We build indoor low-voltage distribution panels and meter each 100 A feeder with a 5 A panel meter.
We need a window-type current transformer: the feeder's own conductor passes through it, and two terminals feed the meter.

1. Ratio 100/5 A, class 1.0 to JIS C1731 with a 5 VA burden, at 50 and 60 Hz.
2. The window must pass an insulated cable up to 30 mm across, or a 30 x 5 mm busbar in a 0.3 mm sleeve. The feeder is dead and disconnected at fitting.
3. It hangs on the conductor by cable ties, with no other support: 0.8 kg at most.
4. Overall room, terminals included: 100 x 80 mm across the conductor, 50 mm along it.
5. The terminals take M4 ring or fork lugs, tightened to 1.2 N m with hand tools. Each must open 3 mm with its thread still fully engaged.
6. A meter lead may be pulled or pushed with 50 N, any way in the plane of its lug, on both terminals at once.
7. Between the exposed terminals, lugs fitted: 8 mm through air and 14 mm over surfaces.
8. For 600 V circuits: 3 kV for one minute between conductor and secondary.
9. It must survive a 6 kA feeder fault for one second. At full burden, no more than five times rated current may reach the meter.
10. Dry indoor air, -5 to 50 °C, 100 A continuously. Any rigid plastic must be rated V-0.
11. A readable area of at least 40 x 12 mm for our rating text.
12. 30,000 a year, at a factory cost of 12 dollars or less.

The designer's answer:

**What the ratio and burden demand**

The conductor is one turn, so 100/5 A needs 20 secondary turns. A 5 VA burden at 5 A is 0.2 ohm, or 1.0 V at the terminals. The winding adds about 0.02 ohm, so the core must induce 1.1 V.

The current that magnetises the core is the error. One per cent of 100 ampere-turns is only 1 ampere-turn, and this sets the core, the winding and much of the cost.

The mechanical cases are 100 N outward on the terminals together, the same force inward or along the conductor, and 1.2 N m at each screw.

**A closed ring, because a gap costs too much**

| Choice | For | Against | Result |
|---|---|---|---|
| Split core | fits round a live feeder | 0.02 mm of gap in all takes 0.52 T / µ0 x 0.02 mm = 8 ampere-turns at the peak | rejected |
| Closed strip-wound core | no gap; flux follows the grain | conductor must be threaded | chosen |
| Nickel-iron core | very small error | dear alloy, against a 12 dollar unit | rejected |
| Moulded case | tougher skin | it fits the room, but adds case mouldings and a closing step | rejected on cost |
| Tape wraps | thin, no tool | not sealed | chosen for dry panels |

The core is grain-oriented steel, 39 mm bore, 64.5 mm outside and 39 mm high. At a fill of 0.95 its section is 12.75 x 39 x 0.95 = 472 mm². Flux density is 1.1 / (4.44 x 50 x 20 x 0.000472) = 0.52 T. It saturates near 1.9 T, about 3.6 times rated current at full burden. Above that, each half-wave passes only 2 x 1.9 x 0.000472 x 20 / 0.22 = 0.16 A s to the meter. At 6 kA this comes as a pulse of about 200 A, or 47 A rms, at 50 Hz, and about 220 A, or 54 A rms, at 60 Hz.

The core weighs about 0.59 kg, so it is most of the mass.

**Closing the last per cent with part of a turn**

This core takes up to about 1.7 ampere-turns at full burden, too much for class 1.0. The mass limit leaves room for about 20% more steel. That would still leave about 1.4, and a core 20% taller would break the 50 mm depth. Dropping a whole turn shifts the ratio by 5%, which is far too much.

So the winding is seven parallel 0.6 mm strands, two of them with 19 turns instead of 20. That is 2/140, or 1.4%, of the strand-turns. Some is lost to current circulating among the strands; I estimate that 1.0% remains. Cores must then be graded at both ends, since one that is too good makes the meter read high.

Seven strands give 1.98 mm², or 2.5 A/mm². They lie in one layer, 0.8 mm deep. A single 1.6 mm wire of the same section would take another 1.6 mm off the window's diameter, leaving about 30.5 mm, and the sleeved busbar needs 31.1 mm across its corners.

**Insulation that builds double in the window**

Tape laps crowd together in the window, where the radius is half that outside, so lapped tape builds about twice as thick there. The stack is:

- Two polypropylene cups with 0.8 mm walls keep the wire off the steel. Their outer corners are rounded to 1.3 mm.
- Polyester film builds 0.2 mm outside and 0.4 mm in the window.
- PVC tape builds 0.33 mm outside and 0.65 mm in the window. Under the terminals, a separate PVC seat builds 0.26 and 0.5 mm.

The window stays 32.1 mm clear.

**Holding terminals on a taped ring**

Glue alone would hang the block on the tape's own adhesive. Instead, the block has a foot at each end, 37 mm high and 1.9 mm thick at its crown. Two turns of glass-cloth tape run over each foot and through the window.

A 100 N pull puts 25 N on each of the four foot tips, or 28 N square to the foot. At the block's edge the bending stress is 28 x 12 / 3.2 mm³ = 105 MPa, against about 190 MPa for PBT with 30% glass.

Each terminal is a 10 x 1 mm brass tab, 22 mm from the other. Half of its root runs on as a leg in the slot. The other half is bent into a solder eye that bears on a rib inside the block, so a pull loads plastic and not solder. A push is taken by four barbs and by epoxy in the slot.

The screw heads face each other, so a socket reaches the nuts from outside. An M4 x 10 screw leaves 10 - 1 - 4.4 = 4.6 mm of opening with a full nut. An M4 x 8 would leave 2.6 mm and fail.

Marks 2.8 mm high are raised on the block's face between the tabs: S1 and S2 each on its own tab's side, P1 below and P2 above. Without them nothing tells the two terminals apart, or the ring's two faces.

**Pieces and how they are made at 30,000 a year**

| Piece | Material | Process | What it asks of the shape |
|---|---|---|---|
| Core | grain-oriented steel | strip wound, tack welded, annealed, varnished | plain rectangular section |
| Core cup, 2 | PP V0 | injection moulded, one tool for both | 0.5° draft, even wall |
| Secondary winding | copper | shuttle wound | one layer, open window |
| Inner, seat and outer wraps | polyester; PVC | shuttle taped | rounded edges |
| Foot binding, 2 | glass-cloth tape | shuttle taped | crowned foot |
| Terminal pad | pressboard | die cut | flat blank, curved on fitting |
| Terminal block | PBT-GF30 V0 | injection moulded | hollow and slots along one pull |
| Terminal tab, 2 | brass C260, tinned | progressive die | one thickness, one bend |
| Rating label | polyester film | die cut | flat blank |

The M4 flange screws and serrated flange nuts are bought, in zinc-plated steel.

**Soldering before the block goes down**

1. Grade the core, close the cups over it, wind the secondary and check the ratio.
2. Sleeve the two ends. Wind the film and the seat tape, leaving the leads free, and lay the pad.
3. Press the tabs into the block from behind. Hold the block 10 mm off the ring and solder the leads; they are 17 mm long for this. The end from the lower face goes to S1.
4. Run epoxy into the slots and over the block's back, seat it and bind both feet.
5. Wind the outer tape from one end of the block round to the other.
6. Test, label, fit the screws and nuts, and pack each unit with its fitting instructions.

**Check against the brief**

| Need | Verdict |
|---|---|
| 1 Class 1.0 | To be tested. Estimates at 5 VA and 50 Hz: -0.7% at 100 A, -1.4% at 20 A (limit 1.5), -2.3% at 5 A (limit 3) |
| 2 Window | Met on nominal sizes: 32.1 mm clear, 31.1 mm needed. The tolerances of core and tape build have to be added up against the 1.0 mm left |
| 3 Mass | Met: about 0.68 kg of 0.8. A 30 mm cable leaves 2.1 mm in the window for the ties; their hold under the lead forces is to be tested |
| 4 Room | Met: about 90 x 70 x 45.4 mm |
| 5 Terminals | Opening met, 4.6 mm. 1.2 N m to be tested |
| 6 Lead force | To be tested. Under the outward pull the feet see 105 MPa of about 190; the bindings, the push on barbs and epoxy, and the pull along the conductor or aslant are unproved |
| 7 Spacing | Met: 13.4 mm between heads, about 11.8 mm with two 0.8 mm lugs; 21 mm over the block's face |
| 8 3 kV | To be tested; at least 0.9 mm of film and tape in the window |
| 9 Fault | Survival to be tested. Meter current missed: about 54 A rms at 6 kA, 60 Hz and full burden, against 25 A allowed. A core small enough to cure this would fail class 1.0, so a question to the buyer: can the meter bear 54 A for one second? If not, a way to limit the current has to be worked out; the model has none |
| 10 Environment | Heat not shown: 0.7 W over 0.019 m² at 8 W/m²K gives about 5 K, or 55 °C in the hottest air, but the feeder warms the window too. Its temperature at 100 A has to be worked out and compared with the tapes' ratings. Both moulded materials are V-0 |
| 11 Text area | Met: 48 x 15 mm |
| 12 Cost | Not costed. Ordinary oriented steel, tape in place of a case and one cup tool serve it; pieces, labour and tools have yet to be priced against the 12 dollars |

Weak spots, the last of them still open:

- The accuracy margin is thin, so every core must be graded.
- Across its flat, a tab bears only about 40 N: 40 x 8 / 1.67 mm³ = 190 MPa.
- No straight screwdriver fits between the facing heads, so the screw is held with a 7 mm spanner. Two tools are needed, or the tab twists.
- The tape keeps off dust but seals nothing, and the terminals are bare.
- An open secondary gives dangerous voltage, so the tabs must be shorted before a meter is removed. To do this away from the bare tabs, the panel needs a shorting terminal block between transformer and meter. The fitting instructions packed with each unit must call for it, and for closing it before the meter comes off. It belongs to the panel, not to this unit, so the buyer must be asked to fit one.

design.py (build123d, millimetres) builds the pieces and their assembly, and ends with product, the parts list, where each made piece names the folder of its shop programs. Its other words: bodies: what moves as one, the first standing still; joins: how the copies of a body hold; joints: a tree, each at 0 in the pose drawn; after: joints that move first; holds_by: the pair that keeps a setting, or hand, or load; stops: copies that meet at the end of a range; order: each copy with the way it comes from, and how far; show: about six seconds of the product at work; comes_out: pulls right out; in_place: wound, tied or threaded where it sits; yearly: how many are made in a year; spec: the ratings, loads, sizes and flows of such a product; tools: tool points with their payload; harnesses: wires and cables with their ends, holds and runs, cut to length.

FILE: design.py
"""Tape-wrapped ring current transformer: 100/5 A, 5 VA, class 1.0, 0.6 kV, 50/60 Hz."""
from math import asin, cos, degrees, pi, radians, sin, sqrt, tan

from build123d import *


primary_amps, secondary_amps, hz = 100, 5, 50
turns = primary_amps // secondary_amps
draft = 0.5
STANDING = (Align.CENTER, Align.CENTER, Align.MIN)
ONWARD = (Align.MIN, Align.CENTER)

# The ring from the core outward, 70 x 32 x 45.4 over the tape; its window passes a 30 x 5 busbar
core_id, core_od, core_h, core_edge = 39, 64.5, 39, 0.3  # 4.7 cm2 net: 0.52 T at 5 VA and 50 Hz
cup_wall, cup_edge, cup_play, cup_gap = 0.8, 1.3, 0.4, 0.4  # play a side at the rim; the gap lets both floors seat on the core
cup_ribs, cup_rib_w, cup_rib_h, cup_rib_lead = 6, 0.8, 3, 3  # they centre the core by its bore
# Two strands are a turn short. Less what circulates among the strands, they add 1.0% of current at 5 VA and 1.3% at 1.25 VA;
# with what the core takes, the ratio error at 100 A is -0.7% and +0.7%
wire_d, strands, short_strands = 0.6, 7, 2
winding_t, winding_gap = 0.8, 4  # one layer of wire; the gap lies between the first turn and the last
mean_r, core_build = (core_od + core_id) / 4, (core_od - core_id) / 2
cup_w, cup_h = core_build + 2 * (cup_play + cup_wall), core_h + 2 * cup_wall  # over both cups
cup_depth = (cup_h - cup_gap) / 2
winding_r, bore_r = mean_r + cup_w / 2 + winding_t, mean_r - cup_w / 2 - winding_t
winding_top = cup_h / 2 + winding_t

# Laps of the black tape; it puckers twice a lap, where the ring's edge radius tightens
laps, lap_step, lap_skew, puckers = 40, 0.1, 12, 2
# Edges of the broad laps over the block's feet: degrees from its middle, their skew, how far they bulge outside and swell into the window
foot_bulge, foot_swell = 2.4, 0.55
over_foot, on_seat = (foot_bulge, foot_swell), (0.1, 0.3)
first_laps = [(19, lap_skew, *on_seat), (22, lap_skew, *over_foot), (34, lap_skew, *over_foot),
              (39, lap_skew, 0, foot_swell), (46, lap_skew, 0, 0.5), (53, lap_skew, 0, 0)]
last_laps = [(-46, lap_skew, 0, 0), (-39, 9, 0.4, 0.15), (-34, 6, *over_foot), (-22, -3, *over_foot), (-19, -6, *on_seat)]
lap_angle = (360 + last_laps[0][0] - first_laps[-1][0]) / laps
edge_curl, curl_arc, tape_bow = 0.1, 0.15, 0.1
outer_edge, inner_edge, outer_pucker, inner_pucker = 2.8, 3.4, 1.1, 0.15  # shallow puckers at the window
ripple = 0.04  # the puckers run on down the outer wall, shallower as the winder lays them

# What the tapes build on the outer wall. In the window their laps crowd together and build twice as much
crowding = winding_r / bore_r
film_ply, pvc_ply, pvc_w = 0.05, 0.13, 10
film_t = 4 * film_ply  # polyester, twice round, half lapped
seat_t, seat_arc = 2 * pvc_ply, 70  # PVC under the block, half lapped
tape_t = pvc_ply * pvc_w / (winding_r * radians(lap_angle))  # PVC: 2.5 layers outside, 5 in the window
seat_r = winding_r + film_t + seat_t
rim_t = 1.1  # the PVC bunches on the window's rims, up to the level of the laps that are drawn taut over the bindings
mid_z = winding_top + crowding * film_t + rim_t + lap_step

# Terminal block
block_reach, block_l, block_h, block_edge = 41.5, 26.5, 13, 0.3  # reach: from the ring's axis to its face
notch_x, notch_y, notch_w = 3.2, -6.7, 2
face_t, rib_t, rib_depth, slot_play = 1.4, 1.2, 5, 0.1
# Polarity marks, raised on the face: their middles as seen from the front, and the outlines of their letters in stroke widths
mark_stroke, mark_t = 0.4, 0.3
marks = {"S1": (-4, 0), "S2": (4, 0), "P1": (0, -4), "P2": (0, 4)}
letters = {
    "S": [(0, 0), (3, 0), (4, 1), (4, 3), (3, 4), (1, 4), (1, 6), (4, 6), (4, 7), (1, 7), (0, 6), (0, 4), (1, 3), (3, 3), (3, 1), (0, 1)],
    "P": [(0, 0), (1, 0), (1, 6), (3, 6), (3, 4), (1.5, 4), (1.5, 3), (3, 3), (4, 4), (4, 6), (3, 7), (0, 7)],
    "1": [(2, 0), (3, 0), (3, 7), (2, 7), (0, 5), (1, 5), (2, 6)],
    "2": [(0, 0), (4, 0), (4, 1), (1, 1), (1, 3), (3, 3), (4, 4), (4, 6), (3, 7), (0, 7), (0, 6), (3, 6), (3, 4), (1, 4), (0, 3)],
}
# A crowned foot at each end runs the height of the wall; two turns of glass-cloth tape through the window bind it down
foot_y, foot_w, foot_h, foot_t, foot_root = 16.3, 5.2, 37, 1.9, 0.4
binding_w, binding_t = 6, 0.3
foot_angle = degrees(asin(foot_y / (seat_r + foot_t / 2)))

# Terminal pad, in the block's hollow, with a notch for each lead
pad_l, pad_h, pad_t, pad_waist = 18, 9.8, 0.5, 3
lead_slot_l, lead_slot_h, lead_slot_r = 9, 10, 1

# Terminal tabs
tab_pitch, tab_w, tab_t, tab_hole, hole_out = 22, 10, 1, 4.5, 8  # for M4 ring lugs (DIN 46234), hole to ISO 273
leg_depth, lug_w, lug_hole, lug_reach, bend_r, tab_corner = 7.4, 4.6, 2.2, 3.1, 1, 0.5
barb_depths, barb_l, barb_h = (2.4, 3.6), 1, 0.22  # they bite 0.1 into each end of the drafted slot
relief_w, lug_y = tab_w - 2 * lug_w, (tab_w - lug_w) / 2
bend_x, leg_x = hole_out + rib_depth - bend_r, hole_out + leg_depth
barbs = [[(hole_out + depth - back, tab_w / 2 + rise) for back, rise in ((0, 0), (0, barb_h), (barb_l, 0))] for depth in barb_depths]

# Leads from the winding to the lugs, long enough to solder with the block held 10 off the ring
lead_l, lead_d = 17, 2
lead_loop = [(4.2, -1.5, -2.3), (3.3, 1, -2.6), (3.5, 4.6, -3.3), (3.2, 7.1, -1.7)]  # from the middle of the block's face
solder_eye = (rib_depth - lead_d / 2, (tab_pitch - tab_t) / 2 - bend_r - lug_reach, lug_y)

# M4 x 0.7 (ISO 262) hexagon flange screws and flange nuts; the nuts' locking serrations are drawn flat
thread_d, thread_pitch, screw_l, hex_af = 4, 0.7, 10, 7
collar_d, collar_rim, collar_h, crown_d, head_h, nut_h = 9.2, 0.7, 1.5, 6.6, 3.8, 4.4
dish_d, dish_depth, recess_d, recess_w, recess_depth = 5.8, 0.3, 4.6, 0.9, 2.4

# Rating label; its print is left off
label_l, label_h, label_t, label_angle = 48, 15, 0.15, -101
label_r = winding_r + film_t + tape_t + lap_step + ripple + tape_bow


def ring(lapped=0, plain=0, crown=0, arc=360):
    """The wound ring under a build of lapped tape and of plain turns, its outer wall crowned; a part of it has its middle toward -x."""
    outer, inner, corner = plain + lapped, plain + lapped * crowding, cup_edge + winding_t
    wall_r = winding_r + outer + crown / 3
    with BuildPart() as body:
        with BuildSketch(Plane.XZ.rotated((0, 0, 180 - arc / 2))) as section:
            with BuildLine():
                rest = Polyline((wall_r, winding_top + outer), (bore_r - inner, winding_top + inner),
                                (bore_r - inner, -winding_top - inner), (wall_r, -winding_top - outer))
                if crown:
                    ThreePointArc(rest @ 1, (winding_r + outer + crown, 0), rest @ 0)
                else:
                    Line(rest @ 1, rest @ 0)
            make_face()
            fillet(section.vertices().group_by(Axis.X)[0], corner + inner)
            fillet(section.vertices().group_by(Axis.X)[-1], corner + outer)
        revolve(axis=Axis.Z, revolution_arc=arc)
    return body.part


def curved_sheet(radius, length, height, thickness):
    """A strip laid round the ring's axis, its middle toward -x."""
    angle = degrees(length / (radius + thickness / 2))
    with BuildPart() as sheet:
        with BuildSketch(Plane.XZ.rotated((0, 0, 180 - angle / 2))), Locations((radius, 0)):
            Rectangle(thickness, height, align=ONWARD)
        revolve(axis=Axis.Z, revolution_arc=angle)
    return sheet.part


def lead_slot():
    """The way out for the winding's two ends, under the block."""
    with BuildPart() as slot:
        with BuildSketch(Plane.YZ.offset(-mean_r)):
            RectangleRounded(lead_slot_l, lead_slot_h, lead_slot_r)
        extrude(amount=-core_build)
    return slot.part


def make_core():
    with BuildPart() as core:
        Cylinder(core_od / 2, core_h)
        Hole(core_id / 2)
        fillet(core.edges().filter_by(GeomType.CIRCLE), core_edge)
    return core.part


def make_core_cup():
    """A ring trough that keeps the wire off the core's edges, the underside of its floor on z = 0."""
    with BuildPart() as cup:
        with BuildSketch(Plane.XZ) as section:
            with Locations((mean_r, cup_depth / 2)):
                Trapezoid(cup_w, cup_depth, 90 - draft, rotation=180)
            with Locations((mean_r, (cup_depth + cup_wall) / 2)):
                Trapezoid(cup_w - 2 * cup_wall, cup_depth - cup_wall, 90 - draft, rotation=180, mode=Mode.SUBTRACT)
            fillet(section.vertices().group_by(Axis.Y)[1], cup_edge - cup_wall)
            fillet(section.vertices().group_by(Axis.Y)[0], cup_edge)
        revolve(axis=Axis.Z)
        with BuildSketch(*[Plane.XZ.rotated((0, 0, (k + 0.5) * 360 / cup_ribs)) for k in range(cup_ribs)]), Locations((core_id / 2, cup_wall)):
            Polygon((0, 0), (0, cup_rib_h), (-cup_play, cup_rib_h + cup_rib_lead), (-cup_play, 0), align=None)
        extrude(amount=cup_rib_w / 2, both=True)
    return cup.part


def make_secondary_winding():
    """The room of one evenly spread layer of turns, which starts and finishes under the block."""
    with BuildPart() as winding:
        add(ring())
        add(ring(plain=-winding_t), mode=Mode.SUBTRACT)
        with Locations((-winding_r, 0)):
            Box(core_build, winding_gap, core_h - 2 * cup_wall, mode=Mode.SUBTRACT)
    return winding.part


def make_inner_wrap():
    with BuildPart() as wrap:
        add(ring(film_t))
        add([ring(), lead_slot()], mode=Mode.SUBTRACT)
    return wrap.part


def make_seat_wrap():
    """The black tape of the sector on which the block sits."""
    with BuildPart() as wrap:
        add(ring(film_t + seat_t, arc=seat_arc))
        add([ring(film_t), lead_slot()], mode=Mode.SUBTRACT)
    return wrap.part


def bound():
    """A binding with all that it encloses, toward -x."""
    with BuildPart() as body:
        add(ring(film_t + seat_t, binding_t, foot_t, seat_arc))
        Box(2 * core_od, binding_w, 2 * core_h, mode=Mode.INTERSECT)
    return body.part


def make_foot_binding():
    with BuildPart() as binding:
        add(bound())
        add(ring(film_t + seat_t, crown=foot_t), mode=Mode.SUBTRACT)
    return binding.part


def tape_section(angle, skew, bulge, swell, lift, wave, curl=0):
    """The tape's outline in a plane that slants as its edges do, and meets the outer wall at that angle."""
    outer, inner = film_t + tape_t + lift, crowding * (film_t + tape_t) + lift + swell
    aside = mean_r * sin(radians(skew))  # the plane passes the ring's axis by so much
    wall_r = winding_r + outer + ripple * wave
    window, rim, crest = (sqrt(r**2 - aside**2) for r in (bore_r - inner, wall_r + bulge / 2, wall_r + bulge + tape_bow))
    window_z, rim_z = mid_z - lap_step + lift + curl, winding_top + outer + swell + curl
    with BuildSketch() as section:
        with BuildLine():
            wall = ThreePointArc((rim, -rim_z), (crest, 0), (rim, rim_z))
            Polyline(wall @ 1, (window, window_z), (window, -window_z), wall @ 0)
        make_face()
        fillet(section.vertices().group_by(Axis.X)[0], inner_edge + swell - inner_pucker * wave)
        fillet(section.vertices().group_by(Axis.X)[-1], outer_edge + swell - outer_pucker * wave)
    return Rot(0, 0, 180 + angle + degrees(asin(aside / label_r))) * Pos(0, -aside) * Rot(90, 0, 0) * section.face()


def tape_lap(start, end, slack=1):
    """What shows of one turn of tape between two edges. Its edge curls up on the turn before; taut tape puckers less."""
    steps, sections = 4 * puckers, []
    for along in (k / steps for k in range(steps + 1)):
        angle, *shape = (a + (b - a) * along for a, b in zip(start, end))
        sections.append(tape_section(angle + curl_arc * (1 - along), *shape, lap_step * (1 - along), slack * sin(pi * puckers * along) ** 2))
    edge = tape_section(*start, lap_step, 0, edge_curl)
    with BuildPart() as lap:
        loft(sections)
        loft([edge, sections[0]])
    return lap.solid()


def make_outer_wrap():
    """It runs from one end of the block round to the other, over both bindings. Its end laps gather against the block and close on the seat wrap."""
    start, *shape = first_laps[-1]
    narrow = PolarLocations(0, laps, angular_range=laps * lap_angle) * tape_lap((start, *shape), (start + lap_angle, *shape))
    broad = [tape_lap(a, b, slack=0.3) for edges in (first_laps, last_laps) for a, b in zip(edges, edges[1:])]
    with BuildPart() as wrap:
        add(Solid.fuse(*narrow, *broad, glue=True))
        for covered in (ring(film_t), ring(film_t + seat_t, arc=seat_arc), *[Rot(0, 0, way * foot_angle) * bound() for way in (-1, 1)],
                        Pos(-block_reach, 0) * block_body()):
            add(covered, mode=Mode.SUBTRACT)
    return wrap.part


def make_terminal_pad():
    """It keeps the solder joints off the tape, and bears no load."""
    with BuildPart() as pad:
        add(curved_sheet(seat_r, pad_l, pad_h, pad_t))
        add(lead_slot(), mode=Mode.SUBTRACT)
        add(curved_sheet(seat_r, pad_l, pad_waist, pad_t))
    return pad.part


def block_body():
    """The block's outside: its face on x = 0; toward +x its concave back and its two feet."""
    with BuildPart() as body:
        with BuildSketch(Plane.YZ) as feet:
            Rectangle(2 * foot_y, block_h)
            with GridLocations(2 * foot_y, 0, 2, 1):
                Rectangle(foot_w, foot_h)
            fillet(feet.vertices(), foot_root)
        extrude(amount=block_reach / 2, taper=-draft)
        add(Pos(block_reach, 0) * ring(film_t + seat_t, crown=foot_t), mode=Mode.INTERSECT)
        with BuildSketch(Plane.YZ):
            Rectangle(block_l, block_h)
        extrude(amount=block_reach / 2, taper=-draft)
        with Locations((block_reach, 0)):
            Cylinder(seat_r, cup_h, mode=Mode.SUBTRACT)
        fillet(body.faces().sort_by(Axis.X)[0].edges(), block_edge)
    return body.part


def make_terminal_block():
    slot_t, slot_w, widening = tab_t + 2 * slot_play, tab_w + 2 * slot_play, tan(radians(draft))
    with BuildPart() as block:
        add(block_body())
        # Slots into which the tabs are pressed from behind
        with BuildSketch(Plane.YZ), GridLocations(tab_pitch, 0, 2, 1):
            Rectangle(slot_t, slot_w)
        # Room for the joints and the slack of the leads, and a way through each rib for the lug
        with BuildSketch(Plane.YZ.offset(face_t)):
            Rectangle(tab_pitch - slot_t - 2 * rib_t, slot_w + 2 * face_t * widening)
        with BuildSketch(Plane.YZ.offset(rib_depth)), PolarLocations(0, 2):
            Rectangle(tab_pitch / 2, slot_w / 2 + rib_depth * widening, align=Align.MIN)
        # Notch in the upper wall
        with BuildSketch(Plane.YZ.offset(notch_x)), Locations((notch_y, block_h / 2)):
            Rectangle(notch_w, block_h / 2)
        extrude(amount=block_reach / 2, taper=-draft, mode=Mode.SUBTRACT)
        # Seats for the bends of the lugs
        ends = block.faces().filter_by(Axis.X).group_by(Axis.X)[-1].edges().sort_by(Axis.Y)
        fillet([ends[0], ends[-1]], bend_r - slot_play)
        # Polarity marks
        with BuildSketch(Plane(origin=(0, 0, 0), x_dir=(0, -1, 0), z_dir=(-1, 0, 0))):
            for mark, (across, up) in marks.items():
                for k, letter in enumerate(mark):
                    with Locations((across + (5 * k - 4.5) * mark_stroke, up - 3.5 * mark_stroke)):
                        Polygon(*[(a * mark_stroke, b * mark_stroke) for a, b in letters[letter]], align=None)
        extrude(amount=mark_t)
    return block.part


def make_terminal_tab():
    """Flat on z = 0 about its hole. Half of its root runs on as a leg; the other half is bent into a solder eye, which bears a pull on the block's rib."""
    with BuildPart() as tab:
        with BuildSketch() as outline:
            Circle(tab_w / 2)
            Rectangle(bend_x, tab_w, align=ONWARD)
            with Locations((0, -lug_y)):
                Rectangle(leg_x, lug_w, align=ONWARD)
            fillet(outline.vertices().group_by(Axis.X)[-1], tab_corner)
            for barb in barbs:
                mirror(Polygon(*barb, align=None), about=Plane.XZ)
            Circle(tab_hole / 2, mode=Mode.SUBTRACT)
            with Locations((bend_x, 0)):
                Circle(relief_w / 2, mode=Mode.SUBTRACT)
        extrude(amount=tab_t)
        with BuildSketch(Plane.YZ.offset(bend_x)), Locations((lug_y, tab_t / 2)):
            Rectangle(lug_w, tab_t)
        revolve(axis=Axis((bend_x, 0, tab_t + bend_r), (0, -1, 0)), revolution_arc=90)
        with BuildSketch(Plane.YZ.offset(bend_x + bend_r)), Locations((lug_y, tab_t + bend_r + lug_reach)):
            Circle(lug_w / 2)
            Rectangle(lug_w, lug_reach, align=(Align.CENTER, Align.MAX))
            Circle(lug_hole / 2, mode=Mode.SUBTRACT)
        extrude(amount=tab_t)
    return tab.part


def flanged_hexagon(height):
    """A hexagon with a 30 degree crown on a conical flange, standing on z = 0."""
    with BuildPart() as body:
        with BuildSketch():
            RegularPolygon(hex_af / 2, 6, major_radius=False)
        extrude(amount=height)
        Cone(crown_d / 2 + sqrt(3) * height, crown_d / 2, height, align=STANDING, mode=Mode.INTERSECT)
        Cylinder(collar_d / 2, collar_rim, align=STANDING)
        with Locations((0, 0, collar_rim)):
            Cone(collar_d / 2, crown_d / 2, collar_h - collar_rim, align=STANDING)
    return body.part


def make_terminal_screw():
    with BuildPart() as screw:
        with Locations((0, 0, -screw_l)):
            Cylinder(thread_d / 2, screw_l, align=STANDING)
        chamfer(screw.edges().sort_by(Axis.Z)[0], thread_pitch / 2)
        add(flanged_hexagon(head_h))
        with Locations((0, 0, head_h)):
            Hole(dish_d / 2, dish_depth)
        # Cross recess, PH2
        for angle in (45, -45):
            with BuildSketch(Plane.XZ.rotated((0, 0, angle))), Locations((0, head_h - dish_depth - recess_depth / 2)):
                Trapezoid(recess_d, recess_depth, 60, rotation=180)
            extrude(amount=recess_w / 2, both=True, mode=Mode.SUBTRACT)
        with BuildSketch(Plane.XY.offset(head_h - dish_depth)):
            Rectangle(recess_d / 2, recess_d / 2)
        extrude(amount=-recess_depth, taper=10, mode=Mode.SUBTRACT)
    return screw.part


def make_flange_nut():
    with BuildPart() as nut:
        add(flanged_hexagon(nut_h))
        with Locations((0, 0, nut_h)):
            CounterSinkHole(thread_d / 2, (thread_d + thread_pitch) / 2, counter_sink_angle=90)
    return nut.part


def make_rating_label():
    return curved_sheet(label_r, label_l, label_h, label_t)


# Terminals S1 and S2: the side on which each lies, and the middle of the hole in its tab's outer face
sides = {1: 1, 2: -1}
eyes = {n: (-block_reach - hole_out, side * (tab_pitch + tab_t) / 2, mid_z) for n, side in sides.items()}
# Degrees that take a nut off, and that run it back to open the terminal
nut_off = round((screw_l - tab_t) / thread_pitch) * 360
nut_back = nut_off / 2
opening = nut_back / 360 * thread_pitch


def winding_lead(n, side):
    """A sleeved end of the winding's strands, hooked through its eye and soldered. Its slack lies as an open loop along its own wall of the block.
    S1 is the end that comes up from the P1 face, S2 the one that comes down from P2: current that enters at P1 leaves by S1."""
    start = [-sqrt(winding_r**2 - (winding_gap / 2) ** 2), -side * winding_gap / 2, mid_z - side * (pad_waist + pad_h) / 4]
    *loop, eye = [[depth - block_reach, side * y, mid_z + side * z] for depth, y, z in (*lead_loop, solder_eye)]
    return {"name": f"S{n} lead", "after": "@terminals",
            "ends": {"coil": {"on": "Secondary winding-1", "by": "lead", "at": start, "out": [-3, 0, side]},
                     "tab": {"on": f"Terminal tab-{n}", "by": "solder", "at": eye, "out": [-2, 3 * side, -6 * side]}},
            "runs": [{"via": ["coil", lead_l, *loop, "tab"], "cover": "sleeve"}],
            "wires": [[f"S{n}", "coil.1", "tab.1", f"{pi * wire_d**2 / 4:.2f} mm2 enamel", 1.2 * secondary_amps / strands]] * strands}


if __name__ == "__main__":
    cup, tab, binding, screw, nut = make_core_cup(), make_terminal_tab(), make_foot_binding(), make_terminal_screw(), make_flange_nut()
    middle = Location((0, 0, mid_z))
    terminals = [Location(eyes[n], (side * 90, 0, 0)) for n, side in sides.items()]
    assembly = Compound(children=[
        middle * make_core(),  # Core-1
        *[middle * Rot(flip, 0, 0) * Pos(0, 0, -cup_h / 2) * cup for flip in (0, 180)],  # Core cup
        middle * make_secondary_winding(),  # Secondary winding-1
        middle * make_inner_wrap(),  # Inner wrap-1
        middle * make_seat_wrap(),  # Seat wrap-1
        middle * make_terminal_pad(),  # Terminal pad-1
        *[place * tab for place in terminals],  # Terminal tab
        Location((-block_reach, 0, mid_z)) * make_terminal_block(),  # Terminal block-1
        *[middle * Rot(0, 0, -side * foot_angle) * binding for side in sides.values()],  # Foot binding
        middle * make_outer_wrap(),  # Outer wrap-1
        middle * Rot(0, 0, label_angle - 180) * make_rating_label(),  # Rating label-1
        *[place * Pos(0, 0, tab_t) * screw for place in terminals],  # Terminal screw
        *[place * Rot(180, 0, 30) * nut for place in terminals],  # Flange nut
    ])

product = {
    "name": "Ring current transformer 100/5 A",
    "yearly": 30000,
    "pieces": {
        "Core": {"folder": "core", "material": "grain-oriented electrical steel", "finish": "steel"},
        "Core cup": {"folder": "core_cup", "material": "PP V0", "finish": "white plastic"},
        "Secondary winding": {"folder": "secondary_winding", "material": "copper winding", "finish": "copper"},
        # "insulation winding" is polyester tape in the inner wrap, glass-cloth tape in the bindings and black PVC tape in the other wraps
        "Inner wrap": {"folder": "inner_wrap", "material": "insulation winding", "finish": "#e0c84a plastic"},
        "Seat wrap": {"folder": "seat_wrap", "material": "insulation winding", "finish": "#18181a gloss plastic"},
        "Terminal pad": {"folder": "terminal_pad", "material": "pressboard", "finish": "pressboard"},
        "Terminal tab": {"folder": "terminal_tab", "material": "brass C260", "finish": "tin"},
        "Terminal block": {"folder": "terminal_block", "material": "PBT-GF30 V0", "finish": "#2c2c2f matt plastic"},
        "Foot binding": {"folder": "foot_binding", "material": "insulation winding", "finish": "#e8e4d8 matt plastic"},
        "Outer wrap": {"folder": "outer_wrap", "material": "insulation winding", "finish": "#18181a gloss plastic"},
        "Rating label": {"folder": "rating_label", "material": "polyester film", "finish": "white plastic"},
        "Terminal screw": {"bought": "hexagon flange screw M4x10, cross recess, yellow zinc", "material": "steel", "finish": "#d6c67c zinc", "grams": 2.2,
                           "threads": [{"male": True, "d": thread_d, "pitch": thread_pitch, "from": [0, 0, 0], "to": [0, 0, -screw_l]}]},
        "Flange nut": {"bought": "serrated flange nut M4, yellow zinc", "material": "steel", "finish": "#d6c67c zinc", "grams": 1.3,
                       "threads": [{"male": False, "d": thread_d, "pitch": thread_pitch, "from": [0, 0, 0], "to": [0, 0, nut_h]}]},
    },
    "bodies": {"ring": [], **{f"screw S{n}": [f"Terminal screw-{n}"] for n in sides}, **{f"nut S{n}": [f"Flange nut-{n}"] for n in sides}},
    "joins": [
        # The tapes and the label are self-adhesive
        ["Inner wrap-1", "Secondary winding-1", "glue"], ["Seat wrap-1", "Inner wrap-1", "glue"],
        ["Outer wrap-1", "Inner wrap-1", "glue"], ["Outer wrap-1", "Seat wrap-1", "glue"], ["Rating label-1", "Outer wrap-1", "glue"],
        *[[f"Foot binding-{n}", held, "glue"] for n in sides for held in ("Terminal block-1", "Seat wrap-1")],
        # The barbed tabs are pressed home; after soldering, epoxy fills their slots and beds the pad and the block
        *[[f"Terminal tab-{n}", "Terminal block-1", how] for n in sides for how in ("press", "glue")],
        ["Terminal pad-1", "Seat wrap-1", "glue"], ["Terminal block-1", "Seat wrap-1", "glue"],
    ],
    # With its nut run back, a screw slides in the tab and opens a gap under its head.
    # It can then turn too, and with the nut off it pulls right out
    "joints": [joint for n, side in sides.items() for joint in (
        {"name": f"open S{n}", "type": "slide", "on": "ring", "moves": f"screw S{n}", "at": eyes[n], "axis": [0, -side, 0],
         "range": [0, opening], "after": {f"turn S{n}": nut_back}, "holds_by": [f"Flange nut-{n}", f"Terminal tab-{n}"]},
        {"name": f"turn S{n}", "type": "screw", "on": f"screw S{n}", "moves": f"nut S{n}", "at": eyes[n], "axis": [0, side, 0],
         "pitch": thread_pitch, "range": [0, nut_off], "comes_out": True})],
    "stops": [{"joint": f"{joint} S{n}", "at": at, "between": [f"{piece}-{n}", f"Terminal tab-{n}"]}
              for n in sides for joint, at, piece in (("turn", 0, "Flange nut"), ("open", 0, "Terminal screw"), ("open", opening, "Flange nut"))],
    "harnesses": [winding_lead(n, side) for n, side in sides.items()],
    "order": [
        {"put": ["Core cup-1"]},
        {"put": ["Core-1"], "from": [0, 0, 1], "travel": 25},
        {"put": ["Core cup-2"], "from": [0, 0, 1], "travel": 25},
        {"put": ["Secondary winding-1"], "in_place": "wound"},
        {"put": ["Inner wrap-1"], "in_place": "wound"},
        {"put": ["Seat wrap-1"], "in_place": "wound"},
        {"put": ["Terminal pad-1"], "from": [-1, 0, 0], "travel": 15},
        {"group": "terminals", "steps": [{"put": ["Terminal block-1"]}, {"put": ["Terminal tab-1", "Terminal tab-2"], "from": [1, 0, 0], "travel": 30}]},
        {"put": ["@terminals"], "from": [-1, 0, 0], "travel": 15},  # the leads are soldered on the way in, and their tips cut flush
        {"put": ["Foot binding-1", "Foot binding-2"], "in_place": "wound"},
        {"put": ["Outer wrap-1"], "in_place": "wound"},
        {"put": ["Rating label-1"], "from": [0, -1, 0], "travel": 20},
        *[{"put": [f"{piece}-{n}"], "from": [0, way * side, 0], "travel": screw_l + 1}
          for n, side in sides.items() for piece, way in (("Terminal screw", -1), ("Flange nut", 1))],
    ],
    "show": [{"move": {f"{joint} S{n}": to for n in sides}, "seconds": seconds}
             for joint, to, seconds in (("turn", nut_back, 2), ("open", opening, 1), ("open", 0, 1), ("turn", 0, 2))],
    "spec": {
        # Volts are the insulation rating, amps and ka those of the primary; the terminals are bare (IP00) and give 1 V at 5 A
        "volts": 600, "amps": primary_amps, "hz": hz, "ka": 6, "watts_lost": 0.7, "cooling": "AN", "ip": 0, "grams": 680, "size": [90, 70, 45.4],
        "mates": [["Outer wrap-1", "CT window 30", [0, 0, mid_z], [0, 0, 1]], *[[f"Terminal screw-{n}", "M4"] for n in sides]],
        "swap": {"pull": [0, 0, 1], "grip": "Outer wrap-1", "release": "terminal nuts", "live": False, "tools": True},
        # A meter lead pulls or pushes in the plane of its tab; across it, the 1 mm strip bears about 40 N
        "loads": [{"on": f"Terminal tab-{n}", "newtons": 50, "way": way, "at": eyes[n]} for n in sides for way in ([-1, 0, 0], [1, 0, 0], [0, 0, -1])],
    },
}
